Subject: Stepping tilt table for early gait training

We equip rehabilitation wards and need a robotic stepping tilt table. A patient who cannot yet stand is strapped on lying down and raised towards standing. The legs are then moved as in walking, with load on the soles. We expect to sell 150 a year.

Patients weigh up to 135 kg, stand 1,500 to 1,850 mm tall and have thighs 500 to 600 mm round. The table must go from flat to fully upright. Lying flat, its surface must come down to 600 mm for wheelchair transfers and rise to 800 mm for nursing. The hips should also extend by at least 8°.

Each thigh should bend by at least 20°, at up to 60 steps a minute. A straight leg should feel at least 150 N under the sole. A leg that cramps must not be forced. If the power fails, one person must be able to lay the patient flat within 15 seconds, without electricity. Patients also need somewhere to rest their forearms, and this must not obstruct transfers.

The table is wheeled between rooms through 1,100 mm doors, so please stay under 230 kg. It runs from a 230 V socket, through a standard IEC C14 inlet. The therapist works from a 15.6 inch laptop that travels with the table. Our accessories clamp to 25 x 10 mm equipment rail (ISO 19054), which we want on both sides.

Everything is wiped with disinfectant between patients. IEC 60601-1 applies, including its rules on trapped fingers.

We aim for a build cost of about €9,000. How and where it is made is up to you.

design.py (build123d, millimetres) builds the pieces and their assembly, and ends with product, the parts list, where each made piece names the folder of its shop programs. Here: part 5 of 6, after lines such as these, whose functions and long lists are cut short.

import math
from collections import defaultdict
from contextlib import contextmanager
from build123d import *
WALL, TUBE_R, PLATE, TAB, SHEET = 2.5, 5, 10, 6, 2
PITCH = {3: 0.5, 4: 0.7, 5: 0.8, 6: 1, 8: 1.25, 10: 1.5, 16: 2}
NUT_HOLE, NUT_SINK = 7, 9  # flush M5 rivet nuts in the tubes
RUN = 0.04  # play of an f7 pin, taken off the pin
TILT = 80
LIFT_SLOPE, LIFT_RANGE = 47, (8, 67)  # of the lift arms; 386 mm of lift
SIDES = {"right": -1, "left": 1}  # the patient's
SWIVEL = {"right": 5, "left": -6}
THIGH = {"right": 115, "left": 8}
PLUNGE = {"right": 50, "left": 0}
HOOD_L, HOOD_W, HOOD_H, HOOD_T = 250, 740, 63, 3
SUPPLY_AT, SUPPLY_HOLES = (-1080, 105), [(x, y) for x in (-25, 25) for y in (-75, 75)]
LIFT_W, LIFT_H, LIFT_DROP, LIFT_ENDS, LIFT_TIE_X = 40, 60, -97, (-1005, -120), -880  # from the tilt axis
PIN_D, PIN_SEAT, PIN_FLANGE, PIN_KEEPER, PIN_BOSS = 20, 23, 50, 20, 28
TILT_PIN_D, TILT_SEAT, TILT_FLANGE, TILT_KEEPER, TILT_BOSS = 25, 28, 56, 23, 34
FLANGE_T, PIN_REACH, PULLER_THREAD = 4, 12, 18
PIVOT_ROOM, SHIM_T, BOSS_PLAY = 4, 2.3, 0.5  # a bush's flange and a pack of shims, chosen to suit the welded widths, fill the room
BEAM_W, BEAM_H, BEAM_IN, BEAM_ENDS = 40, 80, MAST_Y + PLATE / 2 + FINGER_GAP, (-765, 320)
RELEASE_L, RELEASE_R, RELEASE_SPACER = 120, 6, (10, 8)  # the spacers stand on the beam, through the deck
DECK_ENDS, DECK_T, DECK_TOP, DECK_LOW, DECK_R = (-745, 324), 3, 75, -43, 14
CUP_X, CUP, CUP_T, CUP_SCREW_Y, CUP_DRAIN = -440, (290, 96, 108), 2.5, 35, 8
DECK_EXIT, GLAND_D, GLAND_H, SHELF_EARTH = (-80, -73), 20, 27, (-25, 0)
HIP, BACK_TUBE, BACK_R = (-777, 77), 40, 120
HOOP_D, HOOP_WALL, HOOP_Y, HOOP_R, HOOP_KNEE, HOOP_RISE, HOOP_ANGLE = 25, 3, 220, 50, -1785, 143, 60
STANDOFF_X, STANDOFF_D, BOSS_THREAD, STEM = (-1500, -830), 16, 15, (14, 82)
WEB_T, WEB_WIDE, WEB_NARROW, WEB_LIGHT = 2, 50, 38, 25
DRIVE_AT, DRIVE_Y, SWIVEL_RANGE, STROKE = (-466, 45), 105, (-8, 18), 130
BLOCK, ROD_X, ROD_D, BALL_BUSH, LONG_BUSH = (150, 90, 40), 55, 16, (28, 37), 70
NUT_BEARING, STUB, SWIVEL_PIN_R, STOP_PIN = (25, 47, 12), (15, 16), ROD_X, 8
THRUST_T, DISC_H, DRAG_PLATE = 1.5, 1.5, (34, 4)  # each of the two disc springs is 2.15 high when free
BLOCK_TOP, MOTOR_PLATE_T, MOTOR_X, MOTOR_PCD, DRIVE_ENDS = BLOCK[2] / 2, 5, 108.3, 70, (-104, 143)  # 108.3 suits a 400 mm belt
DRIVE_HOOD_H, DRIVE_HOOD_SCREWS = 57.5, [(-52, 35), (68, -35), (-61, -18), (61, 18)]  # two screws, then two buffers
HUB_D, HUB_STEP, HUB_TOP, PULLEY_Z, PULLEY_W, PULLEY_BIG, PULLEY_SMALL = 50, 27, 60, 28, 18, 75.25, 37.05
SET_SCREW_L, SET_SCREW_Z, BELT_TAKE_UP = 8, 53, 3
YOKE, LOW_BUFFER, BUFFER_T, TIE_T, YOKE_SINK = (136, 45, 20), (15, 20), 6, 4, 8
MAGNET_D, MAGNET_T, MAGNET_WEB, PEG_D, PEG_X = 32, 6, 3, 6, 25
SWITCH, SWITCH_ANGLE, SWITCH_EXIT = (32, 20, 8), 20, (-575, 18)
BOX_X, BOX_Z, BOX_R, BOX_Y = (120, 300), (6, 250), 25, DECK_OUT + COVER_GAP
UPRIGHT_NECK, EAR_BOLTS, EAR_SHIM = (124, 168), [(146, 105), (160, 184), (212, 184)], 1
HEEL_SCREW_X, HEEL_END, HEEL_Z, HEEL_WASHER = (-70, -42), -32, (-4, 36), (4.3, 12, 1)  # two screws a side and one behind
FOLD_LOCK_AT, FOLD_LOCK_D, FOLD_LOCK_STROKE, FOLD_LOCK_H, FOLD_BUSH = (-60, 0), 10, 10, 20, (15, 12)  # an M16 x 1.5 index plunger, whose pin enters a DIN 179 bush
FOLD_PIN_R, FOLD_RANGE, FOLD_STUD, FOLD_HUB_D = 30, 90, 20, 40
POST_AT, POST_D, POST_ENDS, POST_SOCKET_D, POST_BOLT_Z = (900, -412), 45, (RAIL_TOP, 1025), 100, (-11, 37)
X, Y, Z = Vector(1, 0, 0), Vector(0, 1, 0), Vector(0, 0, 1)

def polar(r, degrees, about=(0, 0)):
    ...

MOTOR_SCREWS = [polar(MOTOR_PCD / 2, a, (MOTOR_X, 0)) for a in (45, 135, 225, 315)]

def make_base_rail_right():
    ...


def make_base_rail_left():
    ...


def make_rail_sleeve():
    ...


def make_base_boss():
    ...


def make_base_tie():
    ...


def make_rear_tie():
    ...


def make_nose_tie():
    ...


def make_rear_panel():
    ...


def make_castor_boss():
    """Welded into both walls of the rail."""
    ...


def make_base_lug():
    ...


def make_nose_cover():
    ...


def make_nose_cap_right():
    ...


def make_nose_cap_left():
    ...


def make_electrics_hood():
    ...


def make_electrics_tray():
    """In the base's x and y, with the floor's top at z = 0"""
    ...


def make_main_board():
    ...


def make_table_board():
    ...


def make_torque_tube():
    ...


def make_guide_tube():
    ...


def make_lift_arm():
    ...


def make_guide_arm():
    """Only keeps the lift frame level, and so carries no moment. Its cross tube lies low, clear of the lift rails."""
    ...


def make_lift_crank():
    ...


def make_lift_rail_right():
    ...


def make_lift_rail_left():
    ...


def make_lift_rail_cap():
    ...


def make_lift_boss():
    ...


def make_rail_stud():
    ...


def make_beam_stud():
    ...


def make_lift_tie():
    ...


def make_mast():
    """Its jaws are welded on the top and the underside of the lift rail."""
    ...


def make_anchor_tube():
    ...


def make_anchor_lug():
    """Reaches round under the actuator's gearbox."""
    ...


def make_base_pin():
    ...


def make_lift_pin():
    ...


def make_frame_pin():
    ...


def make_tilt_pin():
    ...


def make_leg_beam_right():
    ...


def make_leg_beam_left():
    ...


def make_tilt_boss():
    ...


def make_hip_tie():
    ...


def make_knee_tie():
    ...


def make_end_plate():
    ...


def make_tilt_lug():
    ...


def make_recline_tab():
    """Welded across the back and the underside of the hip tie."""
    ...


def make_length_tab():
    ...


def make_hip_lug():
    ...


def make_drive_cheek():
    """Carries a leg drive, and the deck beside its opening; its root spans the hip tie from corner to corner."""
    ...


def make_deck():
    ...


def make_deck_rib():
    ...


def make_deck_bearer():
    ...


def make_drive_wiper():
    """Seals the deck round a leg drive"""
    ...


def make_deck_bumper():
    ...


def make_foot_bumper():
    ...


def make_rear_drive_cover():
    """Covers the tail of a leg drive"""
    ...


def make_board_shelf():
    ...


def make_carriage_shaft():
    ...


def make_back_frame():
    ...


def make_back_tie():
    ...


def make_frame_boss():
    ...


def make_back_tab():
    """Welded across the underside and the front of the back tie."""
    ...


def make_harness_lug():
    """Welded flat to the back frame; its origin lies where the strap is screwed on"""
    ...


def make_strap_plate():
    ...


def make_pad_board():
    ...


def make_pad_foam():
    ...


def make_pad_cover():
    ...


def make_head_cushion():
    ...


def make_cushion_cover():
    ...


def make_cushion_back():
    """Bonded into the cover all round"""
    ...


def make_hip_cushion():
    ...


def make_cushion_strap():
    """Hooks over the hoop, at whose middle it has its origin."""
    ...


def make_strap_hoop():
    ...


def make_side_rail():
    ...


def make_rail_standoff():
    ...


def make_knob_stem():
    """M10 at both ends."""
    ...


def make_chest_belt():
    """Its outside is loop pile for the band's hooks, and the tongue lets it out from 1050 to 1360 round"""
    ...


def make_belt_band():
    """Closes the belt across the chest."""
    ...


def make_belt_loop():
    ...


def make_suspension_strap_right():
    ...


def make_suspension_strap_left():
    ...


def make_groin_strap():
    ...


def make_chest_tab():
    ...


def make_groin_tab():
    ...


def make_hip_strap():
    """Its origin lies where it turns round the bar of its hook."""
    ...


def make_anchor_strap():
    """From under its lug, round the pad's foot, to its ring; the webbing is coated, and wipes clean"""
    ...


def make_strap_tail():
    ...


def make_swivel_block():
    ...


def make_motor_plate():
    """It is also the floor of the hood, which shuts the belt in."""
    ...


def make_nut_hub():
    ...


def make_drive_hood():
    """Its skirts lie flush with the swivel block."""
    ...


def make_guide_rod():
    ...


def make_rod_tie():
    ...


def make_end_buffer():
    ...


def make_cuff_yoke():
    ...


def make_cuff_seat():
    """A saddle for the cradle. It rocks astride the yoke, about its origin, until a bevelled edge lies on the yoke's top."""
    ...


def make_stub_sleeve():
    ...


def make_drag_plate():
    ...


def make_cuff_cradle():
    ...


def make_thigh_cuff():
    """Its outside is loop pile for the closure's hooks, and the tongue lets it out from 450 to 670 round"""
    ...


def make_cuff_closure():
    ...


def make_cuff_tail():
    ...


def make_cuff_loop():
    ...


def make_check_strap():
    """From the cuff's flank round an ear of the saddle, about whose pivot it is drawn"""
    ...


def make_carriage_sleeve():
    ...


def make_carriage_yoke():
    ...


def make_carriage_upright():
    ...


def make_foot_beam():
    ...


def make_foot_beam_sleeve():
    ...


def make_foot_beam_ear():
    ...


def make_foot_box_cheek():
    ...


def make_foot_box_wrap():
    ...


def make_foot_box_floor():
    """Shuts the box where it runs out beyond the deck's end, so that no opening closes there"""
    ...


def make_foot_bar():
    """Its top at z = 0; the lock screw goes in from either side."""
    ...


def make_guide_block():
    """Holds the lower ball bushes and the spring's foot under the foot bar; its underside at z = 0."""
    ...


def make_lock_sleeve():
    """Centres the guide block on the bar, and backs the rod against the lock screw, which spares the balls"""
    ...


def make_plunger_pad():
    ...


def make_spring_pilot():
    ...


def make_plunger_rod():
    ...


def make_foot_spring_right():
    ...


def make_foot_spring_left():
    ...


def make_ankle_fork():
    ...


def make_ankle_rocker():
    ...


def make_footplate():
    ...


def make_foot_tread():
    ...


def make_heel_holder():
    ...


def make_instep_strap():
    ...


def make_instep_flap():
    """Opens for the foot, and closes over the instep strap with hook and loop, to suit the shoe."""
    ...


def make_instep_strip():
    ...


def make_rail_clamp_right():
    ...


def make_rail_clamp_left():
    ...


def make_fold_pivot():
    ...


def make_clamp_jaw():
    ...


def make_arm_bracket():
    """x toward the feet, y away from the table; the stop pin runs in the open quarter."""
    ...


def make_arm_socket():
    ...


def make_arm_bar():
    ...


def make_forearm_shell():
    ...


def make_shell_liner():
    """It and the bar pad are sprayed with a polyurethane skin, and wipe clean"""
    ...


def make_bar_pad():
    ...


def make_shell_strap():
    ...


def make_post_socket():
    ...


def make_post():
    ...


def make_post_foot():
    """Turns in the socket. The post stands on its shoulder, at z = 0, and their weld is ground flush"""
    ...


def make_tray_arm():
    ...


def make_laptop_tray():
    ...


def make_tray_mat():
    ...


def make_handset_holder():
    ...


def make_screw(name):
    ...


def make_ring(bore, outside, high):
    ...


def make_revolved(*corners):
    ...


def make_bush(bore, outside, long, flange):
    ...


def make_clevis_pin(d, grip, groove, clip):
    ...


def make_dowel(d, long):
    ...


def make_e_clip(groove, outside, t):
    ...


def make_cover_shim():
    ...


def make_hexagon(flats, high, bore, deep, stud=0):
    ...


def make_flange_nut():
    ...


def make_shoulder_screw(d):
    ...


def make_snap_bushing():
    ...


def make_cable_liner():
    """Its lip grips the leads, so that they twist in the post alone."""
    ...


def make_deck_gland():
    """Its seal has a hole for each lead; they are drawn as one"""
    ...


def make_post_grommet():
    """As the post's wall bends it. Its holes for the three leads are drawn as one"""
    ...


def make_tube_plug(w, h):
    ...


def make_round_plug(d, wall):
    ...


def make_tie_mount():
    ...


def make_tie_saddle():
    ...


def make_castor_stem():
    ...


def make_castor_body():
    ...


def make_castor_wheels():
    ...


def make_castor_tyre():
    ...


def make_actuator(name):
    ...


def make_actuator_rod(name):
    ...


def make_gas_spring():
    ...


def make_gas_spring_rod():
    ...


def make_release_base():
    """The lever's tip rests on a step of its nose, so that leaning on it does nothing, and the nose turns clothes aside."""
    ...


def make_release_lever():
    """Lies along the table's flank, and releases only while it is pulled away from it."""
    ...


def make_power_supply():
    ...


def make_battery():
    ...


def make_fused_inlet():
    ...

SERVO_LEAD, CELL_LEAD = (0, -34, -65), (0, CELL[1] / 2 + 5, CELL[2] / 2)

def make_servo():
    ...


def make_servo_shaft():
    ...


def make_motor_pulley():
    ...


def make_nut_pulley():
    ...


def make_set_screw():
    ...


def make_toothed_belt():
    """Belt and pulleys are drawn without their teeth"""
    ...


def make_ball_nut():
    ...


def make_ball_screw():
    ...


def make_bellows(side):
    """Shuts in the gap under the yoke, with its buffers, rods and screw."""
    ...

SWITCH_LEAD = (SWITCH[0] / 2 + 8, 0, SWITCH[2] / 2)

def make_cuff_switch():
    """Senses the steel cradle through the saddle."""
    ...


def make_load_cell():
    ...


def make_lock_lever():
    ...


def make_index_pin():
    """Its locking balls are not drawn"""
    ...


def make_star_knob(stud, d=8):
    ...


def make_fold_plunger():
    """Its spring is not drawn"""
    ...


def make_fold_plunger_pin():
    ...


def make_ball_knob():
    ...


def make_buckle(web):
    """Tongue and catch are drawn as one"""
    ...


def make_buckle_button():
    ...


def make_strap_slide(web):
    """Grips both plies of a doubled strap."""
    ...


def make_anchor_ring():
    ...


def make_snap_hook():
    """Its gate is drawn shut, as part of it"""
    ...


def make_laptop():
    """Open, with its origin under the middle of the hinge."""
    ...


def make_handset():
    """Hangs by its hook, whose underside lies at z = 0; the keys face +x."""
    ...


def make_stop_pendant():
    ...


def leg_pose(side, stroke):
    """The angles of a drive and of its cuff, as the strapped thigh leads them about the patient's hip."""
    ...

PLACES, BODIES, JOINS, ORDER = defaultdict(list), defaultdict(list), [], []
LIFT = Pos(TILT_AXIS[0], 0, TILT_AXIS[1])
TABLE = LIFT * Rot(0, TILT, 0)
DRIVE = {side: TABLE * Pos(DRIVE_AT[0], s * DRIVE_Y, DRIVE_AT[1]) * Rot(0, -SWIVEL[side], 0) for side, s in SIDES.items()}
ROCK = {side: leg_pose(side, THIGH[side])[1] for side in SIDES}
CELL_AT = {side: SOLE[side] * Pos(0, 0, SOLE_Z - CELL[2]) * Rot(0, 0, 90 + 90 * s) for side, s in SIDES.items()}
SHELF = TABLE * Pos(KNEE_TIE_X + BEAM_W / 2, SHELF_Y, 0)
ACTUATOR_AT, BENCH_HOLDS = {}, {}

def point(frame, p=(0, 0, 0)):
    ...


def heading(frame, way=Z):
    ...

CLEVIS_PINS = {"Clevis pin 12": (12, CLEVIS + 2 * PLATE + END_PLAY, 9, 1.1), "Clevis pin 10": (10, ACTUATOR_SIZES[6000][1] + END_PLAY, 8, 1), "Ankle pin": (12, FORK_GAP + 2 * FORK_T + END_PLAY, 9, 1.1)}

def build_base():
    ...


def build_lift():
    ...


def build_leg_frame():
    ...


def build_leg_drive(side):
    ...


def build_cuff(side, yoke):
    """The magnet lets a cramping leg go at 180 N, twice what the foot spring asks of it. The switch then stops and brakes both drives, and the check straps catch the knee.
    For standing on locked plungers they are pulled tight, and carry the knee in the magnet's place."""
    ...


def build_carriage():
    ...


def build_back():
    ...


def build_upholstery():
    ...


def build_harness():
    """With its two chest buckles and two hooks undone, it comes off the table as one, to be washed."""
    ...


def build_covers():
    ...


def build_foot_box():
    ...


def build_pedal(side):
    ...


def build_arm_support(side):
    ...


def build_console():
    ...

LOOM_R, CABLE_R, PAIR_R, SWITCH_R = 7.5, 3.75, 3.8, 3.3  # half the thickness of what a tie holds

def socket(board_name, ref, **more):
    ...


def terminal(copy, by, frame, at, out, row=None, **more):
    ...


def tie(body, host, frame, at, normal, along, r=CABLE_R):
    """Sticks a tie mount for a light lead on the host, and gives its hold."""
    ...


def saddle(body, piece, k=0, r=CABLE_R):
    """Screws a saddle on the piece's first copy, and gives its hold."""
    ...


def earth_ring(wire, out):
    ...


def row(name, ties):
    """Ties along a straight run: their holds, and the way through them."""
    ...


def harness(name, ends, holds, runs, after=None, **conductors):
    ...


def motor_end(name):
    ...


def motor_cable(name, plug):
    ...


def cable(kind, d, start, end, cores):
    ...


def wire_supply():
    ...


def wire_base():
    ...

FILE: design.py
def wire_lift():
    holds, way = row("rail", [saddle("lift frame", "Lift rail right", k, LOOM_R) for k in range(4)])
    harness("Main loom", {"trunk": socket("Main", "J3"), "tilt": socket("Main", "J4", keyed="colour and reach"), "motor": motor_end("Tilt"), "table": socket("Table", "J1"),
                          "base earth": earth_ring("table", Y), "table earth": terminal("Earth stud-4", "ring M4", SHELF, (SHEET, *SHELF_EARTH), Z, X)},
            {"exit": saddle("base", "Rear tie", 0, LOOM_R), "arm": saddle("rear swing", "Lift arm", 0, LOOM_R), "tie": saddle("lift frame", "Lift tie", 0, LOOM_R), **holds,
             "mast": saddle("lift frame", "Mast", 0, 6), "shelf": BENCH_HOLDS["shelf"]},
            [["trunk", 180, "exit"], ["tilt", 180, "exit"], ["base earth", 310, "exit"],
             {"via": ["exit", 402, "arm", 392, "tie", 145, *way, 180, "mast", 340, point(LIFT, (-45, -205, -95)), "shelf"], "cover": "grey braid"},
             ["shelf", 165, point(TABLE, (-138, -172, 48)), "table"], [way[-1], 310, "motor"], ["shelf", 215, "table earth"]],
            wires=[["PE", "base earth.1", "table earth.1", "2.5 mm2 green-yellow flex"]],
            cables=[motor_cable("Tilt", "tilt"),
                    cable("4x1.5+4x0.34 twisted pair robot cable", 9, "trunk", "table",
                          [("VT_A>VM", "red", 6), ("VT_B>VM", "brown", 6), ("+24VL", "orange 0.34 mm2", 0.3), ("CANH", "yellow 0.34 mm2", 0.05),
                           ("GND", "black", 6), ("GND", "blue", 6), ("GND", "grey 0.34 mm2", 0.3), ("CANL", "green 0.34 mm2", 0.05)])])


def wire_table():
    for (side, s), ref, long in zip(SIDES.items(), ("J2", "J3"), (140, 170)):
        harness(f"Servo {side}", {"board": socket("Table", ref, keyed="colour"), "servo": terminal(f"Servo-{1 + (s > 0)}", "lead", DRIVE[side] * Pos(MOTOR_X, 0, BLOCK_TOP), SERVO_LEAD, -Y)},
                {"knee": saddle("leg frame", "Knee tie", s > 0)}, [["servo", 170, "knee", long, "board"]],
                cables=[cable("2x1.3+2x0.34 twisted pair robot cable", 7, "board", "servo",
                              [(f"VM_{side.upper()}", "red", 6), ("CANH", "yellow 0.34 mm2", 0.05), ("GND", "black", 6), ("CANL", "green 0.34 mm2", 0.05)])])
    harness("Recline lead", {"board": socket("Table", "J4", keyed="colour"), "motor": motor_end("Recline")},
            {"hip": saddle("leg frame", "Hip tie"), "knee": saddle("leg frame", "Knee tie", 2)}, [["motor", 175, "hip", 374, "knee", 145, "board"]], cables=[motor_cable("Recline", "board")])
    harness("Length lead", {"board": socket("Table", "J5", keyed="colour"), "motor": motor_end("Length")}, {},
            [["motor", 395, point(TABLE, (-30, 80, 25)), point(TABLE, (-80, 85, 50)), point(TABLE, (-120, -50, 50)), "board"]], cables=[motor_cable("Length", "board")])


def wire_load_cells():
    wrap = lambda y, z, along: tie("foot carriage", "Foot box wrap-1", TABLE, (BOX_X[0], y, z), -X, along, PAIR_R)
    cores = lambda side: [("+3V3", "red", 0.01), (f"{side.upper()}_CELL_P", "green", 0.001), (f"{side.upper()}_CELL_N", "white", 0.001), ("GND", "black", 0.01)]
    harness("Load cells", {**{f"{side} cell": terminal(f"Load cell-{k}", "lead", CELL_AT[side], CELL_LEAD, Y) for k, side in enumerate(SIDES, 1)},
                           **{f"{side} plug": socket("Table", ref, keyed="colour", fitted_in_place=True) for side, ref in zip(SIDES, ("J6", "J7"))}},
            {"upper": wrap(0, 190, Z), "lower": wrap(45, DECK_TOP + 16, Y), "deck": tie("leg frame", "Deck-1", TABLE, (DECK_EXIT[0], 40, DECK_TOP), Z, Y, PAIR_R),
             "gland": {"by": "Deck gland-1", "at": point(TABLE, (*DECK_EXIT, DECK_TOP + GLAND_H - 4)), "along": heading(TABLE)},
             "fork": {"at": point(TABLE, (*DECK_EXIT, DECK_TOP - 20)), "along": heading(TABLE)}},
            [["right cell", 250, "upper"], ["left cell", 250, "upper"],
             ["upper", 122, "lower", 430, point(TABLE, (20, 206, DECK_TOP + 14)), "deck", 160, point(TABLE, (DECK_EXIT[0], DECK_EXIT[1] + 30, DECK_TOP + 60)), "gland", 43.2, "fork"],
             ["fork", 80, "right plug"], ["fork", 80, "left plug"]],
            cables=[cable("4x0.14 screened robot cable", 4.4, f"{side} plug", f"{side} cell", cores(side)) for side in SIDES])


def wire_cuffs():
    x, y = SWITCH_EXIT
    cores = lambda side: [("+24VL", "brown", 0.015), (f"{side.upper()}_CUFF", "black", 0.003), ("GND", "blue", 0.015)]
    harness("Cuff switches", {**{f"{side} switch": terminal(f"Cuff switch-{k}", "lead", PLACES["Cuff switch"][k - 1], SWITCH_LEAD, X) for k, side in enumerate(SIDES, 1)},
                              **{f"{side} plug": socket("Table", ref, keyed="colour", fitted_in_place=True) for side, ref in zip(SIDES, ("J8", "J9"))}},
            {"deck": tie("leg frame", "Deck-1", TABLE, (DRIVE_AT[0], 0, DECK_TOP), Z, X, SWITCH_R),
             "gland": {"by": "Deck gland-2", "at": point(TABLE, (x, y, DECK_TOP + GLAND_H - 4)), "along": heading(TABLE)},
             "knee": BENCH_HOLDS["knee"], "under": BENCH_HOLDS["under"]},
            [*([f"{side} switch", 380, point(TABLE, (-340, s * 30, 170)), "deck"] for side, s in SIDES.items()),
             ["deck", 150, point(TABLE, (x + 28, y, DECK_TOP + 55)), "gland", 350, point(TABLE, (x + 40, y, 42)), "knee", 240, "under"], ["under", 130, "right plug"], ["under", 130, "left plug"]],
            cables=[cable("3x0.25 robot cable", 3.8, f"{side} plug", f"{side} switch", cores(side)) for side in SIDES])


def build():
    build_base()
    build_lift()
    build_leg_frame()
    yokes = [build_leg_drive(side) for side in SIDES]
    build_carriage()
    build_back()
    build_console()
    wire_supply()
    wire_base()
    wire_lift()
    wire_table()
    build_covers()
    build_foot_box()
    for side, yoke in zip(SIDES, yokes):
        build_pedal(side)
        build_cuff(side, yoke)
    wire_load_cells()
    wire_cuffs()
    build_upholstery()
    build_harness()
    for side in SIDES:
        build_arm_support(side)


def stride(bent, tilt=TILT, lift=LIFT_SLOPE, recline=0, length=0):
    move = {"tilt": tilt - TILT, "lift": lift - LIFT_SLOPE, "recline": recline, "leg length": length}
    for side in SIDES:
        like = "right" if side == bent else "left"
        swivel, rock = leg_pose(side, THIGH[like])
        move.update({f"{side} thigh": THIGH[like] - THIGH[side], f"{side} plunger": PLUNGE[like] - PLUNGE[side],
                     f"{side} swivel": round(swivel - SWIVEL[side], 1), f"{side} cuff": round(rock - ROCK[side], 1)})
    return {"move": move, "seconds": 1}


def copies(name, piece):
    return [place * piece for place in PLACES[name]]


def made(name, material, finish, **more):
    return {name: {"folder": name.lower().replace(" ", "_"), "material": material, "finish": finish, **more}}


def thread(male, d, start, end, pitch=None):
    return {"male": male, "d": d, "pitch": pitch or PITCH[d], "from": start, "to": end}


if __name__ == "__main__":
    build()
    assembly = Compound(children=[
        *copies("Base rail right", make_base_rail_right()),  # Base rail right
        *copies("Rear tie", make_rear_tie()),  # Rear tie
        *copies("Base tie", make_base_tie()),  # Base tie
        *copies("Nose tie", make_nose_tie()),  # Nose tie
        *copies("Base rail left", make_base_rail_left()),  # Base rail left
        *copies("Rear panel", make_rear_panel()),  # Rear panel
        *copies("Base lug", make_base_lug()),  # Base lug
        *copies("Castor boss", make_castor_boss()),  # Castor boss
        *copies("Base boss", make_base_boss()),  # Base boss
        *copies("Rail sleeve", make_rail_sleeve()),  # Rail sleeve
        *copies("Electrics tray", make_electrics_tray()),  # Electrics tray
        *copies("Main board", make_main_board()),  # Main board
        *copies("Nose cap right", make_nose_cap_right()),  # Nose cap right
        *copies("Nose cap left", make_nose_cap_left()),  # Nose cap left
        *copies("Nose cover", make_nose_cover()),  # Nose cover
        *copies("Torque tube", make_torque_tube()),  # Torque tube
        *copies("Lift crank", make_lift_crank()),  # Lift crank
        *copies("Lift arm", make_lift_arm()),  # Lift arm
        *copies("Base pin", make_base_pin()),  # Base pin
        *copies("Guide tube", make_guide_tube()),  # Guide tube
        *copies("Guide arm", make_guide_arm()),  # Guide arm
        *copies("Anchor tube", make_anchor_tube()),  # Anchor tube
        *copies("Anchor lug", make_anchor_lug()),  # Anchor lug
        *copies("Mast", make_mast()),  # Mast
        *copies("Lift rail right", make_lift_rail_right()),  # Lift rail right
        *copies("Lift rail cap", make_lift_rail_cap()),  # Lift rail cap
        *copies("Lift boss", make_lift_boss()),  # Lift boss
        *copies("Lift rail left", make_lift_rail_left()),  # Lift rail left
        *copies("Rail stud", make_rail_stud()),  # Rail stud
        *copies("Lift tie", make_lift_tie()),  # Lift tie
        *copies("Lift pin", make_lift_pin()),  # Lift pin
        *copies("Frame pin", make_frame_pin()),  # Frame pin
        *copies("Leg beam right", make_leg_beam_right()),  # Leg beam right
        *copies("Hip tie", make_hip_tie()),  # Hip tie

        *copies("Knee tie", make_knee_tie()),  # Knee tie
        *copies("Leg beam left", make_leg_beam_left()),  # Leg beam left
        *copies("End plate", make_end_plate()),  # End plate
        *copies("Beam stud", make_beam_stud()),  # Beam stud
        *copies("Tilt boss", make_tilt_boss()),  # Tilt boss
        *copies("Recline tab", make_recline_tab()),  # Recline tab
        *copies("Length tab", make_length_tab()),  # Length tab
        *copies("Tilt lug", make_tilt_lug()),  # Tilt lug
        *copies("Hip lug", make_hip_lug()),  # Hip lug
        *copies("Drive cheek", make_drive_cheek()),  # Drive cheek
        *copies("Tilt pin", make_tilt_pin()),  # Tilt pin
        *copies("Board shelf", make_board_shelf()),  # Board shelf
        *copies("Table board", make_table_board()),  # Table board
        *copies("Swivel block", make_swivel_block()),  # Swivel block
        *copies("Motor plate", make_motor_plate()),  # Motor plate
        *copies("Nut hub", make_nut_hub()),  # Nut hub
        *copies("Drive hood", make_drive_hood()),  # Drive hood
        *copies("Cuff yoke", make_cuff_yoke()),  # Cuff yoke
        *copies("Guide rod", make_guide_rod()),  # Guide rod
        *copies("End buffer", make_end_buffer()),  # End buffer
        *copies("Rod tie", make_rod_tie()),  # Rod tie
        *copies("Stub sleeve", make_stub_sleeve()),  # Stub sleeve
        *copies("Drag plate", make_drag_plate()),  # Drag plate
        *copies("Carriage yoke", make_carriage_yoke()),  # Carriage yoke
        *copies("Carriage sleeve", make_carriage_sleeve()),  # Carriage sleeve
        *copies("Carriage upright", make_carriage_upright()),  # Carriage upright
        *copies("Carriage shaft", make_carriage_shaft()),  # Carriage shaft
        *copies("Back frame", make_back_frame()),  # Back frame
        *copies("Back tie", make_back_tie()),  # Back tie
        *copies("Back tab", make_back_tab()),  # Back tab
        *copies("Frame boss", make_frame_boss()),  # Frame boss
        *copies("Harness lug", make_harness_lug()),  # Harness lug
        *copies("Knob stem", make_knob_stem()),  # Knob stem
        *copies("Strap hoop", make_strap_hoop()),  # Strap hoop
        *copies("Rail standoff", make_rail_standoff()),  # Rail standoff
        *copies("Side rail", make_side_rail()),  # Side rail
        *copies("Post socket", make_post_socket()),  # Post socket
        *copies("Post", make_post()),  # Post
        *copies("Post foot", make_post_foot()),  # Post foot
        *copies("Tray arm", make_tray_arm()),  # Tray arm
        *copies("Laptop tray", make_laptop_tray()),  # Laptop tray
        *copies("Tray mat", make_tray_mat()),  # Tray mat
        *copies("Handset holder", make_handset_holder()),  # Handset holder
        *copies("Deck", make_deck()),  # Deck
        *copies("Deck rib", make_deck_rib()),  # Deck rib
        *copies("Deck bearer", make_deck_bearer()),  # Deck bearer
        *copies("Drive wiper", make_drive_wiper()),  # Drive wiper
        *copies("Deck bumper", make_deck_bumper()),  # Deck bumper
        *copies("Rear drive cover", make_rear_drive_cover()),  # Rear drive cover
        *copies("Electrics hood", make_electrics_hood()),  # Electrics hood
        *copies("Foot beam", make_foot_beam()),  # Foot beam
        *copies("Foot beam ear", make_foot_beam_ear()),  # Foot beam ear
        *copies("Foot beam sleeve", make_foot_beam_sleeve()),  # Foot beam sleeve
        *copies("Foot box cheek", make_foot_box_cheek()),  # Foot box cheek
        *copies("Foot bumper", make_foot_bumper()),  # Foot bumper
        *copies("Foot bar", make_foot_bar()),  # Foot bar
        *copies("Foot box wrap", make_foot_box_wrap()),  # Foot box wrap
        *copies("Foot box floor", make_foot_box_floor()),  # Foot box floor
        *copies("Lock sleeve", make_lock_sleeve()),  # Lock sleeve
        *copies("Guide block", make_guide_block()),  # Guide block
        *copies("Plunger pad", make_plunger_pad()),  # Plunger pad
        *copies("Foot spring right", make_foot_spring_right()),  # Foot spring right
        *copies("Ankle fork", make_ankle_fork()),  # Ankle fork
        *copies("Spring pilot", make_spring_pilot()),  # Spring pilot
        *copies("Plunger rod", make_plunger_rod()),  # Plunger rod
        *copies("Ankle rocker", make_ankle_rocker()),  # Ankle rocker
        *copies("Footplate", make_footplate()),  # Footplate
        *copies("Foot tread", make_foot_tread()),  # Foot tread
        *copies("Heel holder", make_heel_holder()),  # Heel holder
        *copies("Instep strap", make_instep_strap()),  # Instep strap
        *copies("Instep flap", make_instep_flap()),  # Instep flap
        *copies("Instep strip", make_instep_strip()),  # Instep strip
        *copies("Cuff seat", make_cuff_seat()),  # Cuff seat
        *copies("Thigh cuff", make_thigh_cuff()),  # Thigh cuff
        *copies("Cuff closure", make_cuff_closure()),  # Cuff closure
        *copies("Cuff tail", make_cuff_tail()),  # Cuff tail
        *copies("Cuff loop", make_cuff_loop()),  # Cuff loop
        *copies("Check strap", make_check_strap()),  # Check strap
        *copies("Cuff cradle", make_cuff_cradle()),  # Cuff cradle
        *copies("Foot spring left", make_foot_spring_left()),  # Foot spring left
        *copies("Pad board", make_pad_board()),  # Pad board
        *copies("Pad foam", make_pad_foam()),  # Pad foam
        *copies("Pad cover", make_pad_cover()),  # Pad cover
        *copies("Hip cushion", make_hip_cushion()),  # Hip cushion
        *copies("Head cushion", make_head_cushion()),  # Head cushion
        *copies("Cushion cover", make_cushion_cover()),  # Cushion cover
        *copies("Cushion back", make_cushion_back()),  # Cushion back
        *copies("Cushion strap", make_cushion_strap()),  # Cushion strap
        *copies("Chest belt", make_chest_belt()),  # Chest belt
        *copies("Belt band", make_belt_band()),  # Belt band
        *copies("Belt loop", make_belt_loop()),  # Belt loop
        *copies("Chest tab", make_chest_tab()),  # Chest tab
        *copies("Suspension strap right", make_suspension_strap_right()),  # Suspension strap right
        *copies("Groin strap", make_groin_strap()),  # Groin strap
        *copies("Groin tab", make_groin_tab()),  # Groin tab
        *copies("Hip strap", make_hip_strap()),  # Hip strap
        *copies("Anchor strap", make_anchor_strap()),  # Anchor strap
        *copies("Strap plate", make_strap_plate()),  # Strap plate
        *copies("Strap tail", make_strap_tail()),  # Strap tail
        *copies("Suspension strap left", make_suspension_strap_left()),  # Suspension strap left
        *copies("Rail clamp right", make_rail_clamp_right()),  # Rail clamp right
        *copies("Clamp jaw", make_clamp_jaw()),  # Clamp jaw
        *copies("Fold pivot", make_fold_pivot()),  # Fold pivot
        *copies("Arm bracket", make_arm_bracket()),  # Arm bracket
        *copies("Arm socket", make_arm_socket()),  # Arm socket
        *copies("Arm bar", make_arm_bar()),  # Arm bar
        *copies("Forearm shell", make_forearm_shell()),  # Forearm shell
        *copies("Shell liner", make_shell_liner()),  # Shell liner
        *copies("Bar pad", make_bar_pad()),  # Bar pad
        *copies("Shell strap", make_shell_strap()),  # Shell strap
        *copies("Rail clamp left", make_rail_clamp_left()),  # Rail clamp left
        *copies("Rivet nut", make_revolved((2.8, 0), (NUT_SINK / 2, 0), (NUT_HOLE / 2, -1), (NUT_HOLE / 2, -10), (2.5, -10), (2.5, -4.5), (2.8, -4.5))),  # Rivet nut
        *copies("Fused inlet", make_fused_inlet()),  # Fused inlet
        *copies("Inlet nut", make_hexagon(5.5, 4, 3, 4)),  # Inlet nut
        *copies("Board standoff", make_ring(3, 4.2, 8)),  # Board standoff
        *copies("Earth stud", make_ring(0, 4, 12)),  # Earth stud
        *copies("Earth nut", make_flange_nut()),  # Earth nut
        *copies("Clinch nut", make_revolved((2.5, -0.9), (3.2, -0.9), (3.2, 0), (4.35, 0), (4.35, 2), (2.5, 2))),  # Clinch nut
        *copies("Power supply", make_power_supply()),  # Power supply
        *copies("Battery", make_battery()),  # Battery
        *copies("Snap bushing", make_snap_bushing()),  # Snap bushing
        *copies("Castor stem", make_castor_stem()),  # Castor stem
        *copies("Castor body", make_castor_body()),  # Castor body
        *copies("Castor wheels", make_castor_wheels()),  # Castor wheels
        *copies("Castor tyre", make_castor_tyre()),  # Castor tyre
        *copies("Bush 20", make_bush(20, 23, 11.5, 30)),  # Bush 20
        *copies("Shim pack 20", make_ring(PIN_D + 0.1, 28, SHIM_T)),  # Shim pack 20
        *copies("Shim pack 25", make_ring(TILT_PIN_D + 0.1, 35, SHIM_T)),  # Shim pack 25
        *copies("Ear shim", make_ring(10.1, 16, EAR_SHIM)),  # Ear shim
        *copies("Cover shim", make_cover_shim()),  # Cover shim
        *copies("Lift actuator", make_actuator("Lift")),  # Lift actuator
        *copies("Lift actuator rod", make_actuator_rod("Lift")),  # Lift actuator rod
        *copies("Clevis pin 12", make_clevis_pin(*CLEVIS_PINS["Clevis pin 12"])),  # Clevis pin 12
        *copies("E clip 9", make_e_clip(9, 18.5, 1.1)),  # E clip 9
        *copies("Bush 25", make_bush(25, 28, 11.5, 35)),  # Bush 25
        *copies("Tube plug 60", make_tube_plug(LIFT_W, LIFT_H)),  # Tube plug 60
        *copies("Bush 15", make_bush(15, 17, 9, 23)),  # Bush 15
        *copies("Tube plug 80", make_tube_plug(BEAM_W, BEAM_H)),  # Tube plug 80
        *copies("Tilt actuator", make_actuator("Tilt")),  # Tilt actuator
        *copies("Tilt actuator rod", make_actuator_rod("Tilt")),  # Tilt actuator rod
        *copies("Gas spring", make_gas_spring()),  # Gas spring
        *copies("Gas spring rod", make_gas_spring_rod()),  # Gas spring rod
        *copies("Shoulder screw 10", make_shoulder_screw(10)),  # Shoulder screw 10
        *copies("Nut bearing outer ring", make_ring(36.1, *NUT_BEARING[1:])),  # Nut bearing outer ring
        *copies("Nut bearing inner ring", make_ring(NUT_BEARING[0], 36, NUT_BEARING[2])),  # Nut bearing inner ring
        *copies("Ball bush", make_ring(ROD_D + 0.02, BALL_BUSH[0] - RUN, BALL_BUSH[1])),  # Ball bush
        *copies("Long ball bush", make_ring(ROD_D + 0.02, BALL_BUSH[0] - RUN, LONG_BUSH)),  # Long ball bush
        *copies("Servo", make_servo()),  # Servo
        *copies("Servo shaft", make_servo_shaft()),  # Servo shaft
        *copies("Bearing lock nut", make_ring(25, 35, 7)),  # Bearing lock nut
        *copies("Nut pulley", make_nut_pulley()),  # Nut pulley
        *copies("Set screw", make_set_screw()),  # Set screw
        *copies("Motor pulley", make_motor_pulley()),  # Motor pulley
        *copies("Toothed belt", make_toothed_belt()),  # Toothed belt
        *copies("Ball nut", make_ball_nut()),  # Ball nut
        *copies("Ball screw", make_ball_screw()),  # Ball screw
        *copies("Drive hood pillar", make_hexagon(7, DRIVE_HOOD_H - CUP_T, 4, 10, 6)),  # Drive hood pillar
        *copies("Yoke buffer", make_revolved((0, -10), (2, -10), (2, 0), (LOW_BUFFER[0] / 2, 0), (LOW_BUFFER[0] / 2, LOW_BUFFER[1]), (0, LOW_BUFFER[1]))),  # Yoke buffer
        *copies("Bellows right", make_bellows("right")),  # Bellows right
        *copies("Yoke pin", make_dowel(4, 40)),  # Yoke pin
        *copies("Release magnet", make_revolved((0, -8), (3, -8), (3, 0), (16, 0), (16, MAGNET_T), (0, MAGNET_T))),  # Release magnet
        *copies("Magnet nut", make_hexagon(10, 5.2, 6, 5.2)),  # Magnet nut
        *copies("Cuff switch", make_cuff_switch()),  # Cuff switch
        *copies("Shoulder screw 6", make_shoulder_screw(6)),  # Shoulder screw 6
        *copies("Large washer", make_ring(8.4, 24, 2)),  # Large washer
        *copies("Thrust washer", make_ring(15.2, 32, THRUST_T)),  # Thrust washer
        *copies("Swivel disc spring", make_revolved((15.75, 0), (15.75, 1.25), (8.15, DISC_H), (8.15, DISC_H - 1.25))),  # Swivel disc spring
        *copies("Stop pin", make_dowel(STOP_PIN, 24)),  # Stop pin
        *copies("Bellows left", make_bellows("left")),  # Bellows left
        *copies("Slide bush", make_bush(25, 28, 21.5, 35)),  # Slide bush
        *copies("Length actuator", make_actuator("Length")),  # Length actuator
        *copies("Length actuator rod", make_actuator_rod("Length")),  # Length actuator rod
        *copies("Clevis pin 10", make_clevis_pin(*CLEVIS_PINS["Clevis pin 10"])),  # Clevis pin 10
        *copies("E clip 8", make_e_clip(8, 16, 1)),  # E clip 8
        *copies("Tube plug 40", make_tube_plug(BACK_TUBE, BACK_TUBE)),  # Tube plug 40
        *copies("Ball knob", make_ball_knob()),  # Ball knob
        *copies("Recline actuator", make_actuator("Recline")),  # Recline actuator
        *copies("Recline actuator rod", make_actuator_rod("Recline")),  # Recline actuator rod
        *copies("Hoop cap", make_round_plug(HOOP_D, HOOP_WALL)),  # Hoop cap
        *copies("Post grommet", make_post_grommet()),  # Post grommet
        *copies("Cable liner", make_cable_liner()),  # Cable liner
        *copies("Post cap", make_round_plug(POST_D, SHEET)),  # Post cap
        *copies("Post knob", make_star_knob(30)),  # Post knob
        *copies("Laptop", make_laptop()),  # Laptop
        *copies("Handset", make_handset()),  # Handset
        *copies("Stop pendant", make_stop_pendant()),  # Stop pendant
        *copies("Stop collar", make_ring(12.2, 34, 6)),  # Stop collar
        *copies("Stop button", make_revolved((0, -24), (6, -24), (6, 0), (15, 0), (15, 15, 5), (0, 17))),  # Stop button
        *copies("Tie mount", make_tie_mount()),  # Tie mount
        *copies("Tie saddle", make_tie_saddle()),  # Tie saddle
        *copies("Deck gland", make_deck_gland()),  # Deck gland
        *copies("Gland nut", make_hexagon(26, 6, GLAND_D, 6)),  # Gland nut
        *copies("Release base", make_release_base()),  # Release base
        *copies("Release lever", make_release_lever()),  # Release lever
        *copies("Release spacer", make_ring(5.3, *RELEASE_SPACER)),  # Release spacer
        *copies("Hood pillar", make_hexagon(10, HOOD_H - HOOD_T, 5, 15, 10)),  # Hood pillar
        *copies("Bush 12", make_bush(12, 14, 12, 20)),  # Bush 12
        *copies("Load cell", make_load_cell()),  # Load cell
        *copies("Heel washer", make_ring(*HEEL_WASHER)),  # Heel washer
        *copies("Ankle pin", make_clevis_pin(*CLEVIS_PINS["Ankle pin"])),  # Ankle pin
        *copies("Index pin", make_index_pin()),  # Index pin
        *copies("Lock lever", make_lock_lever()),  # Lock lever
        *copies("Tee nut", make_revolved((3, -9), (3.75, -9), (3.75, 0), (9.5, 0), (9.5, 1.3), (3, 1.3))),  # Tee nut
        *copies("Chest buckle", make_buckle(WEB_WIDE)),  # Chest buckle
        *copies("Chest buckle button", make_buckle_button()),  # Chest buckle button
        *copies("Groin buckle", make_buckle(WEB_NARROW)),  # Groin buckle
        *copies("Groin buckle button", make_buckle_button()),  # Groin buckle button
        *copies("Strap slide", make_strap_slide(WEB_NARROW)),  # Strap slide
        *copies("Wide slide", make_strap_slide(WEB_WIDE)),  # Wide slide
        *copies("Check slide", make_strap_slide(WEB_LIGHT)),  # Check slide
        *copies("Anchor ring", make_anchor_ring()),  # Anchor ring
        *copies("Snap hook", make_snap_hook()),  # Snap hook
        *copies("Fold stop pin", make_dowel(STOP_PIN, 35)),  # Fold stop pin
        *copies("Thumb screw", make_star_knob(20, 6)),  # Thumb screw
        *copies("Fold bush", make_ring(FOLD_LOCK_D + 0.1, FOLD_BUSH[0] + 0.02, FOLD_BUSH[1])),  # Fold bush
        *copies("Fold plunger", make_fold_plunger()),  # Fold plunger
        *copies("Fold plunger pin", make_fold_plunger_pin()),  # Fold plunger pin
        *copies("Arm knob", make_star_knob(FOLD_STUD)),  # Arm knob
        *copies("Button screw M3x10", make_screw("Button screw M3x10")),  # Button screw M3x10
        *copies("Button screw M4x6", make_screw("Button screw M4x6")),  # Button screw M4x6
        *copies("Button screw M5x12", make_screw("Button screw M5x12")),  # Button screw M5x12
        *copies("Button screw M3x6", make_screw("Button screw M3x6")),  # Button screw M3x6
        *copies("Button screw M5x16", make_screw("Button screw M5x16")),  # Button screw M5x16
        *copies("Cap screw M4x16", make_screw("Cap screw M4x16")),  # Cap screw M4x16
        *copies("Button screw M4x10", make_screw("Button screw M4x10")),  # Button screw M4x10
        *copies("Button screw M4x12", make_screw("Button screw M4x12")),  # Button screw M4x12
        *copies("Button screw M8x16", make_screw("Button screw M8x16")),  # Button screw M8x16
        *copies("Cap screw M8x30", make_screw("Cap screw M8x30")),  # Cap screw M8x30
        *copies("Button screw M6x35", make_screw("Button screw M6x35")),  # Button screw M6x35
        *copies("Countersunk screw M6x45", make_screw("Countersunk screw M6x45")),  # Countersunk screw M6x45
        *copies("Cap screw M8x75", make_screw("Cap screw M8x75")),  # Cap screw M8x75
        *copies("Cap screw M8x65", make_screw("Cap screw M8x65")),  # Cap screw M8x65
        *copies("Cap screw M10x60", make_screw("Cap screw M10x60")),  # Cap screw M10x60
        *copies("Cap screw M10x20", make_screw("Cap screw M10x20")),  # Cap screw M10x20
        *copies("Cap screw M6x70", make_screw("Cap screw M6x70")),  # Cap screw M6x70
        *copies("Countersunk screw M6x20", make_screw("Countersunk screw M6x20")),  # Countersunk screw M6x20
        *copies("Button screw M6x12", make_screw("Button screw M6x12")),  # Button screw M6x12
        *copies("Cap screw M5x20", make_screw("Cap screw M5x20")),  # Cap screw M5x20
        *copies("Cap screw M5x45", make_screw("Cap screw M5x45")),  # Cap screw M5x45
    ])

    product = {
        "name": "Robotic stepping tilt table",
        "yearly": 150,
        "pieces": {
            **made("Base rail right", "mild steel S235", "white paint"),
            **made("Rear tie", "mild steel S235", "white paint"),
            **made("Base tie", "mild steel S235", "white paint"),
            **made("Nose tie", "mild steel S235", "white paint"),
            **made("Base rail left", "mild steel S235", "white paint"),
            **made("Rear panel", "mild steel S235", "white paint"),
            **made("Base lug", "structural steel S355", "white paint"),
            **made("Castor boss", "mild steel S235", "white paint"),
            **made("Base boss", "structural steel S355", "white paint"),
            **made("Rail sleeve", "mild steel S235", "white paint"),
            **made("Electrics tray", "aluminium 5052-H32", "aluminium"),
            **made("Main board", "FR4", "green plastic"),
            **made("Nose cap right", "PA12", "white plastic"),
            **made("Nose cap left", "PA12", "white plastic"),
            **made("Nose cover", "ABS", "#8a8580 plastic"),
            **made("Torque tube", "structural steel S355", "white paint"),
            **made("Lift crank", "structural steel S355", "white paint"),
            **made("Lift arm", "structural steel S355", "white paint"),
            **made("Base pin", "steel C45", "zinc steel"),
            **made("Guide tube", "structural steel S355", "white paint"),
            **made("Guide arm", "structural steel S355", "white paint"),
            **made("Anchor tube", "structural steel S355", "white paint"),
            **made("Anchor lug", "structural steel S355", "white paint"),
            **made("Mast", "structural steel S355", "white paint"),
            **made("Lift rail right", "mild steel S235", "white paint"),
            **made("Lift rail cap", "mild steel S235", "white paint"),
            **made("Lift boss", "structural steel S355", "white paint"),
            **made("Lift rail left", "mild steel S235", "white paint"),
            **made("Rail stud", "structural steel S355", "white paint"),
            **made("Lift tie", "mild steel S235", "white paint"),
            **made("Lift pin", "steel C45", "zinc steel"),
            **made("Frame pin", "steel C45", "zinc steel", threads=[thread(False, 10, (0, 0, FLANGE_T), (0, 0, FLANGE_T - PULLER_THREAD))]),
            **made("Leg beam right", "structural steel S355", "white paint"),
            **made("Hip tie", "structural steel S355", "white paint"),
            **made("Knee tie", "structural steel S355", "white paint"),
            **made("Leg beam left", "structural steel S355", "white paint"),
            **made("End plate", "mild steel S235", "white paint"),
            **made("Beam stud", "structural steel S355", "white paint"),
            **made("Tilt boss", "structural steel S355", "white paint"),
            **made("Recline tab", "structural steel S355", "white paint"),
            **made("Length tab", "structural steel S355", "white paint"),
            **made("Tilt lug", "structural steel S355", "white paint"),
            **made("Hip lug", "structural steel S355", "white paint"),
            **made("Drive cheek", "structural steel S355", "white paint"),
            **made("Tilt pin", "steel C45", "zinc steel"),
            **made("Board shelf", "aluminium 5052-H32", "aluminium"),
            **made("Table board", "FR4", "green plastic"),
            **made("Swivel block", "aluminium 6061-T6", "aluminium"),
            **made("Motor plate", "aluminium 6061-T6", "aluminium"),
            **made("Nut hub", "steel C45", "blackened steel"),
            **made("Drive hood", "ABS", "white plastic"),
            **made("Cuff yoke", "aluminium 6061-T6", "aluminium"),
            **made("Guide rod", "hardened shaft steel", "chrome"),
            **made("End buffer", "rubber NBR", "black rubber"),
            **made("Rod tie", "mild steel S235", "zinc steel"),
            **made("Stub sleeve", "steel C45", "zinc steel"),
            **made("Drag plate", "structural steel S355", "zinc steel"),
            **made("Carriage yoke", "structural steel S355", "white paint"),
            **made("Carriage sleeve", "mild steel S235", "white paint"),
            **made("Carriage upright", "structural steel S355", "white paint"),
            **made("Carriage shaft", "hardened shaft steel", "chrome"),
            **made("Back frame", "structural steel S355", "white paint"),
            **made("Back tie", "structural steel S355", "white paint"),
            **made("Back tab", "structural steel S355", "white paint"),
            **made("Frame boss", "mild steel S235", "white paint"),
            **made("Harness lug", "structural steel S355", "white paint"),
            **made("Knob stem", "stainless steel 303", "stainless steel", threads=[thread(True, 10, (0, 0, -3), (0, 0, -14)), thread(True, 10, (0, 0, STEM[1] + 3), (0, 0, STEM[1] + 14))]),
            **made("Strap hoop", "structural steel S355", "chrome"),
            **made("Rail standoff", "stainless steel 303", "stainless steel"),
            **made("Side rail", "stainless steel 304", "stainless steel"),
            **made("Post socket", "aluminium 6061-T6", "white paint"),
            **made("Post", "mild steel S235", "white paint"),
            **made("Post foot", "mild steel S235", "white paint"),
            **made("Tray arm", "mild steel S235", "white paint"),
            **made("Laptop tray", "mild steel S235", "white paint"),
            **made("Tray mat", "rubber NBR", "black rubber"),
            **made("Handset holder", "mild steel S235", "white paint"),
            **made("Deck", "aluminium 5052-H32", "white paint"),
            **made("Deck rib", "aluminium 6061-T6", "aluminium"),
            **made("Deck bearer", "aluminium 6061-T6", "aluminium"),
            **made("Drive wiper", "rubber NBR", "black rubber"),
            **made("Deck bumper", "ABS", "#e8601c plastic"),
            **made("Rear drive cover", "ABS", "white plastic"),
            **made("Electrics hood", "ABS V0", "white plastic"),
            **made("Foot beam", "structural steel S355", "white paint"),
            **made("Foot beam ear", "structural steel S355", "white paint"),
            **made("Foot beam sleeve", "mild steel S235", "white paint"),
            **made("Foot box cheek", "mild steel S235", "white paint"),
            **made("Foot bumper", "ABS", "#e8601c plastic"),
            **made("Foot bar", "aluminium 6061-T6", "aluminium"),
            **made("Foot box wrap", "aluminium 5052-H32", "white paint"),
            **made("Foot box floor", "aluminium 5052-H32", "white paint"),
            **made("Lock sleeve", "phosphor bronze", "bronze"),
            **made("Guide block", "aluminium 6061-T6", "aluminium"),
            **made("Plunger pad", "rubber NBR", "black rubber"),
            **made("Foot spring right", "spring steel", "zinc steel"),
            **made("Ankle fork", "structural steel S355", "zinc steel"),
            **made("Spring pilot", "acetal (POM)", "black plastic"),
            **made("Plunger rod", "hardened shaft steel", "chrome"),
            **made("Ankle rocker", "aluminium 6061-T6", "aluminium"),
            **made("Footplate", "aluminium 6061-T6", "aluminium"),
            **made("Foot tread", "rubber NBR", "#9a9894 plastic"),
            **made("Heel holder", "ABS", "#8a8580 plastic"),
            **made("Instep strap", "fabric", "#1b1b1d plastic"),
            **made("Instep flap", "fabric", "#1b1b1d plastic"),
            **made("Instep strip", "stainless steel 304", "stainless steel"),
            **made("Cuff seat", "PA6-GF30", "black plastic"),
            **made("Thigh cuff", "fabric", "#1b1b1d plastic"),
            **made("Cuff closure", "fabric", "#1b1b1d plastic"),
            **made("Cuff tail", "fabric", "#1b1b1d plastic"),
            **made("Cuff loop", "fabric", "#1b1b1d plastic"),
            **made("Check strap", "fabric", "#1b1b1d plastic"),
            **made("Cuff cradle", "steel DC01", "black paint"),
            **made("Foot spring left", "spring steel", "zinc steel"),
            **made("Pad board", "plywood", "plywood"),
            **made("Pad foam", "foam", "#d9d2b8 plastic"),
            **made("Pad cover", "leather", "#5c584e plastic"),
            **made("Hip cushion", "leather", "#5c584e plastic"),
            **made("Head cushion", "foam", "#d9d2b8 plastic"),
            **made("Cushion cover", "leather", "#5c584e plastic"),
            **made("Cushion back", "leather", "#5c584e plastic"),
            **made("Cushion strap", "leather", "#5c584e plastic"),
            **made("Chest belt", "fabric", "#1b1b1d plastic"),
            **made("Belt band", "fabric", "#1b1b1d plastic"),
            **made("Belt loop", "fabric", "#1b1b1d plastic"),
            **made("Chest tab", "fabric", "#1b1b1d plastic"),
            **made("Suspension strap right", "fabric", "#1b1b1d plastic"),
            **made("Groin strap", "fabric", "#1b1b1d plastic"),
            **made("Groin tab", "fabric", "#1b1b1d plastic"),
            **made("Hip strap", "fabric", "#1b1b1d plastic"),
            **made("Anchor strap", "fabric", "#1b1b1d plastic"),
            **made("Strap plate", "mild steel S235", "zinc steel"),
            **made("Strap tail", "fabric", "#1b1b1d plastic"),
            **made("Suspension strap left", "fabric", "#1b1b1d plastic"),
            **made("Rail clamp right", "aluminium 6061-T6", "aluminium"),
            **made("Clamp jaw", "stainless steel 304", "stainless steel"),
            **made("Fold pivot", "stainless steel 303", "stainless steel"),
            **made("Arm bracket", "aluminium 6061-T6", "aluminium"),
            **made("Arm socket", "aluminium 6061-T6", "aluminium"),
            **made("Arm bar", "alloy steel 42CrMo4", "zinc steel"),
            **made("Forearm shell", "ABS", "white plastic"),
            **made("Shell liner", "foam", "#26262a plastic"),
            **made("Bar pad", "foam", "#26262a plastic"),
            **made("Shell strap", "fabric", "#1b1b1d plastic"),
            **made("Rail clamp left", "aluminium 6061-T6", "aluminium"),
            "Rivet nut": {"bought": "blind rivet nut M5, countersunk head, knurled, sheet 1.5-4, steel", "material": "steel", "finish": "zinc steel", "grams": 1.8, "threads": [thread(False, 5, (0, 0, -4.5), (0, 0, -10))]},
            "Fused inlet": {"bought": "medical power entry module, IEC 60320 C14, two-pole switch, two fuses T4A, flange mounting", "material": "PA6", "finish": "black plastic", "grams": 30},
            "Inlet nut": {"bought": "ISO10511 M3"},
            "Board standoff": {"bought": "STANDOFF M3x8"},
            "Earth stud": {"bought": "STUD M4x12"},
            "Earth nut": {"bought": "serrated flange nut M4, class 8, zinc plated", "material": "steel", "finish": "zinc steel", "grams": 1.4, "threads": [thread(False, 4, (0, 0, 0), (0, 0, 4.6))]},
            "Clinch nut": {"bought": "CLINCH M5"},
            "Power supply": {"bought": "enclosed medical power supply 230 V to 27 V 600 W, 22 A, with mains-good contact, 225 x 124 x 41", "material": "aluminium", "finish": "aluminium", "grams": 980, "threads": [thread(False, 4, (x, y, 0), (x, y, 5)) for x, y in SUPPLY_HOLES]},
            "Battery": {"bought": "sealed lead battery pack 24 V 3.4 Ah with 10 A fuse, charge limiter, and cut-off at 21 V", "material": "ABS", "finish": "dark grey plastic", "grams": 2600},
            "Snap bushing": {"bought": "split nylon strain-relief snap bushing for three leads, 25 mm hole, panel to 3.2", "material": "PA6", "finish": "black plastic", "grams": 3.3},
            "Castor stem": {"bought": "medical twin-wheel castor 125, M16 x 25, total lock, 150 kg", "material": "steel", "finish": "zinc steel", "grams": 130, "threads": [thread(True, 16, (0, 0, 0), (0, 0, 25))]},
            "Castor body": {"bought": "medical twin-wheel castor 125, M16 x 25, total lock, 150 kg", "material": "PA6", "finish": "#cfcabd plastic", "grams": 380},
            "Castor wheels": {"bought": "medical twin-wheel castor 125, M16 x 25, total lock, 150 kg", "material": "PA6", "finish": "#e6e2d0 plastic", "grams": 330},
            "Castor tyre": {"bought": "medical twin-wheel castor 125, M16 x 25, total lock, 150 kg", "material": "polyurethane", "finish": "#6a665e plastic", "grams": 95},
            "Bush 20": {"bought": "flanged composite bush 20 x 23 x 11.5, flange 30", "material": "mild steel strip with sintered bronze and PTFE lining", "finish": "tin-plated steel", "grams": 12},
            "Shim pack 20": {"bought": "pack of shim rings DIN 988, 20 x 28, 0.2 to 4.5 thick as the frames need", "material": "steel", "finish": "steel", "grams": 5.4},
            "Shim pack 25": {"bought": "pack of shim rings DIN 988, 25 x 35, 0.2 to 4.5 thick as the frames need", "material": "steel", "finish": "steel", "grams": 8.4},
            "Ear shim": {"bought": "pack of shim rings DIN 988, 10 x 16, 0.2 to 2 thick as the frames need", "material": "steel", "finish": "steel", "grams": 1},
            "Cover shim": {"bought": "pack of slotted shim washers 20 x 20 for M5, 0.2 to 4 thick as the frames need", "material": "stainless steel", "finish": "stainless steel", "grams": 5.2},
            "Lift actuator": {"bought": "medical linear actuator 24 V 7.5 A, 10000 N push, 6000 N pull, 5 mm/s, stroke 185, self-locking, safety nut, potentiometer, Hall sensor, end switches", "material": "aluminium", "finish": "light grey paint", "grams": 3000},
            "Lift actuator rod": {"bought": "medical linear actuator 24 V 7.5 A, 10000 N push, 6000 N pull, 5 mm/s, stroke 185, self-locking, safety nut, potentiometer, Hall sensor, end switches", "material": "stainless steel", "finish": "chrome", "grams": 1050},
            "Clevis pin 12": {"bought": "grooved clevis pin 12 x 59", "material": "steel", "finish": "zinc steel", "grams": 57},
            "E clip 9": {"bought": "DIN6799 9"},
            "Bush 25": {"bought": "flanged composite bush 25 x 28 x 11.5, flange 35", "material": "mild steel strip with sintered bronze and PTFE lining", "finish": "tin-plated steel", "grams": 15},
            "Tube plug 60": {"bought": "ribbed tube plug 60 x 40", "material": "LDPE", "finish": "white plastic", "grams": 12},
            "Bush 15": {"bought": "flanged composite bush 15 x 17 x 9, flange 23", "material": "mild steel strip with sintered bronze and PTFE lining", "finish": "tin-plated steel", "grams": 5},
            "Tube plug 80": {"bought": "ribbed tube plug 80 x 40", "material": "LDPE", "finish": "white plastic", "grams": 16},
            "Tilt actuator": {"bought": "medical linear actuator 24 V 7.5 A, 10000 N push, 6000 N pull, 5 mm/s, stroke 300, self-locking, safety nut, potentiometer, Hall sensor, end switches, quick release damped to 30 mm/s", "material": "aluminium", "finish": "light grey paint", "grams": 3460},
            "Tilt actuator rod": {"bought": "medical linear actuator 24 V 7.5 A, 10000 N push, 6000 N pull, 5 mm/s, stroke 300, self-locking, safety nut, potentiometer, Hall sensor, end switches, quick release damped to 30 mm/s", "material": "stainless steel", "finish": "chrome", "grams": 1590},
            "Gas spring": {"bought": "gas spring 14/28 with screw-on eyes, stroke 260, length 695 +-3, 2000 N", "material": "steel", "finish": "black paint", "grams": 620},
            "Gas spring rod": {"bought": "gas spring 14/28 with screw-on eyes, stroke 260, length 695 +-3, 2000 N", "material": "steel", "finish": "chrome", "grams": 500},
            "Shoulder screw 10": {"bought": "shoulder screw 10 x 16, M8, ISO 7379, 12.9", "material": "steel", "finish": "blackened steel", "grams": 25, "threads": [thread(True, 8, (0, 0, -2), (0, 0, -13))]},
            "Nut bearing outer ring": {"bought": "angular contact ball bearing 7005, 25 x 47 x 12, sealed", "material": "bearing steel", "finish": "steel", "grams": 45},
            "Nut bearing inner ring": {"bought": "angular contact ball bearing 7005, 25 x 47 x 12, sealed", "material": "bearing steel", "finish": "steel", "grams": 30},
            "Ball bush": {"bought": "linear ball bush LM16UU, 16 x 28 x 37", "material": "bearing steel", "finish": "steel", "grams": 70},
            "Long ball bush": {"bought": "linear ball bush LM16LUU, 16 x 28 x 70", "material": "bearing steel", "finish": "steel", "grams": 145},
            "Servo": {"bought": "servo motor 24 V 200 W, 0.64 N m, 3000 rpm, 60 mm flange, with CAN drive, brake chopper, spring-applied brake 1.3 N m and batteryless multi-turn absolute encoder", "material": "aluminium", "finish": "black paint", "grams": 1430, "threads": [thread(False, 5, (x - MOTOR_X, y, 0), (x - MOTOR_X, y, -10)) for x, y in MOTOR_SCREWS]},
            "Servo shaft": {"bought": "servo motor 24 V 200 W, 0.64 N m, 3000 rpm, 60 mm flange, with CAN drive, brake chopper, spring-applied brake 1.3 N m and batteryless multi-turn absolute encoder", "material": "steel", "finish": "steel", "grams": 72},
            "Bearing lock nut": {"bought": "self-locking shaft nut M25 x 1.5", "material": "steel", "finish": "steel", "grams": 25, "threads": [thread(False, 25, (0, 0, 0), (0, 0, 7), 1.5)]},
            "Nut pulley": {"bought": "timing pulley HTD 5M, 48 teeth, 15 wide, bore 50 H7, two M5 set screw holes", "material": "aluminium", "finish": "aluminium", "grams": 165, "threads": [thread(False, 5, (*polar(HUB_D / 2, a), SET_SCREW_Z - PULLEY_Z), (*polar(HUB_D / 2 + SET_SCREW_L, a), SET_SCREW_Z - PULLEY_Z)) for a in (0, 90)]},
            "Set screw": {"bought": "ISO4026 M5x8"},
            "Motor pulley": {"bought": "timing pulley HTD 5M, 24 teeth, 15 wide, bore 14 H7 keyed, M5 set screw hole", "material": "aluminium", "finish": "aluminium", "grams": 50, "threads": [thread(False, 5, (0, 7, PULLEY_W / 2), (0, PULLEY_SMALL / 2, PULLEY_W / 2))]},
            "Toothed belt": {"bought": "timing belt HTD 400-5M-15", "material": "rubber", "finish": "black rubber", "grams": 22},
            "Ball nut": {"bought": "ball screw and nut 16 x 20, thread 215 long", "material": "steel", "finish": "steel", "grams": 260},
            "Ball screw": {"bought": "ball screw and nut 16 x 20, thread 215 long", "material": "steel", "finish": "steel", "grams": 330},
            "Drive hood pillar": {"bought": "hexagon standoff M4 x 55, male and female", "material": "steel", "finish": "zinc steel", "grams": 17, "threads": [thread(True, 4, (0, 0, 0), (0, 0, -6)), thread(False, 4, (0, 0, DRIVE_HOOD_H - CUP_T), (0, 0, DRIVE_HOOD_H - CUP_T - 10))]},
            "Yoke buffer": {"bought": "rubber buffer 15 x 20 on a steel plate with an M4 x 10 stud", "material": "rubber", "finish": "black rubber", "grams": 7, "threads": [thread(True, 4, (0, 0, 0), (0, 0, -10))]},
            "Bellows right": {"bought": "folded bellows of PU-coated fabric, 140 x 54 inside, 20 to 160 long, self-adhesive ends, right drive", "material": "fabric", "finish": "black rubber", "grams": 70},
            "Yoke pin": {"bought": "hardened dowel pin 4 m6 x 40, steel, ISO 8734", "material": "hardened bearing steel", "finish": "steel", "grams": 3.9},

            "Release magnet": {"bought": "pot magnet 32 x 6 with M6 stud, 340 N on thick steel and about 180 N on the 2 mm cradle", "material": "neodymium magnet in steel", "finish": "zinc steel", "grams": 38, "threads": [thread(True, 6, (0, 0, 0), (0, 0, -8))]},
            "Magnet nut": {"bought": "ISO4032 M6"},
            "Cuff switch": {"bought": "flat inductive proximity sensor 32 x 20 x 8, range 8, 10-30 V, NPN, normally open, IP68, with robot cable", "material": "PBT", "finish": "black plastic", "grams": 12},
            "Shoulder screw 6": {"bought": "shoulder screw 6 x 10, M5, ISO 7379, 12.9", "material": "steel", "finish": "blackened steel", "grams": 6, "threads": [thread(True, 5, (0, 0, -2), (0, 0, -9.5))]},
            "Large washer": {"bought": "large washer ISO 7093 M8", "material": "steel", "finish": "zinc steel", "grams": 6},
            "Thrust washer": {"bought": "bronze thrust washer 15 x 32 x 1.5", "material": "phosphor bronze", "finish": "brass", "grams": 8},
            "Swivel disc spring": {"bought": "disc spring DIN 2093 B31.5, 2.15 free, 1850 N as fitted", "material": "spring steel", "finish": "blackened steel", "grams": 5.6},
            "Stop pin": {"bought": "hardened dowel pin 8 m6 x 24, steel, ISO 8734", "material": "hardened bearing steel", "finish": "steel", "grams": 9.5},
            "Bellows left": {"bought": "folded bellows of PU-coated fabric, 140 x 54 inside, 20 to 160 long, self-adhesive ends, left drive", "material": "fabric", "finish": "black rubber", "grams": 70},
            "Slide bush": {"bought": "flanged composite bush 25 x 28 x 21.5, flange 35", "material": "mild steel strip with sintered bronze and PTFE lining", "finish": "tin-plated steel", "grams": 24},
            "Length actuator": {"bought": "medical linear actuator 24 V 4 A, 6000 N push, 4000 N pull, 5 mm/s, stroke 200, self-locking, potentiometer, Hall sensor, end switches", "material": "aluminium", "finish": "light grey paint", "grams": 1500},
            "Length actuator rod": {"bought": "medical linear actuator 24 V 4 A, 6000 N push, 4000 N pull, 5 mm/s, stroke 200, self-locking, potentiometer, Hall sensor, end switches", "material": "stainless steel", "finish": "chrome", "grams": 650},
            "Clevis pin 10": {"bought": "grooved clevis pin 10 x 34", "material": "steel", "finish": "zinc steel", "grams": 25},
            "E clip 8": {"bought": "DIN6799 8"},
            "Tube plug 40": {"bought": "ribbed tube plug 40 x 40", "material": "LDPE", "finish": "white plastic", "grams": 8},
            "Ball knob": {"bought": "ball knob with brass insert DIN 319 E40, M10, black", "material": "bakelite", "finish": "black plastic", "grams": 42, "threads": [thread(False, 10, (0, 0, 0), (0, 0, 17))]},
            "Recline actuator": {"bought": "medical linear actuator 24 V 4 A, 8000 N push, 4000 N pull, 16000 N at rest, 3.5 mm/s, stroke 25, self-locking, safety nut, potentiometer, Hall sensor, end switches", "material": "aluminium", "finish": "light grey paint", "grams": 1340},
            "Recline actuator rod": {"bought": "medical linear actuator 24 V 4 A, 8000 N push, 4000 N pull, 16000 N at rest, 3.5 mm/s, stroke 25, self-locking, safety nut, potentiometer, Hall sensor, end switches", "material": "stainless steel", "finish": "chrome", "grams": 480},
            "Hoop cap": {"bought": "ribbed tube end plug for tube dia. 25 x 1-3", "material": "LDPE", "finish": "black plastic", "grams": 2},
            "Post grommet": {"bought": "slit strain-relief grommet for three leads of 4 to 5 mm, hole 20, wall 2", "material": "rubber", "finish": "black rubber", "grams": 2.5},
            "Cable liner": {"bought": "rubber cable sleeve 20 x 17 x 25 with gripping lip", "material": "rubber", "finish": "black rubber", "grams": 3.2},
            "Post cap": {"bought": "ribbed tube end plug for tube dia. 45 x 1-2.5", "material": "LDPE", "finish": "black plastic", "grams": 8},
            "Post knob": {"bought": "star knob 42, M8 x 30, brass tip", "material": "PA6", "finish": "black plastic", "grams": 32, "threads": [thread(True, 8, (0, 0, 0), (0, 0, 30))]},
            "Laptop": {"bought": "laptop 15.6 inch", "material": "ABS", "finish": "#2a2b2d plastic", "grams": 2100},
            "Handset": {"bought": "corded bed handset, 10 keys, serial link, 5 V", "material": "ABS", "finish": "#b4b0a6 plastic", "grams": 190},
            "Stop pendant": {"bought": "hand-held emergency stop button, 30 mm head, twist release, 2 NC", "material": "PA6", "finish": "black plastic", "grams": 60},
            "Stop collar": {"bought": "hand-held emergency stop button, 30 mm head, twist release, 2 NC", "material": "PA6", "finish": "#f0a020 plastic", "grams": 5},
            "Stop button": {"bought": "hand-held emergency stop button, 30 mm head, twist release, 2 NC", "material": "PA6", "finish": "red plastic", "grams": 8},
            "Tie mount": {"bought": "self-adhesive cable tie mount 20 x 20", "material": "PA6", "finish": "black plastic", "grams": 1},
            "Tie saddle": {"bought": "screw-fixed cable tie mount 24 x 14, for M5", "material": "PA6", "finish": "black plastic", "grams": 1.5},
            "Deck gland": {"bought": "cable gland M20 x 1.5 with a seal for two leads of 4 to 5 mm, nylon, IP68", "material": "PA6", "finish": "light grey plastic", "grams": 11, "threads": [thread(True, GLAND_D, (0, 0, 0), (0, 0, -9), 1.5)]},
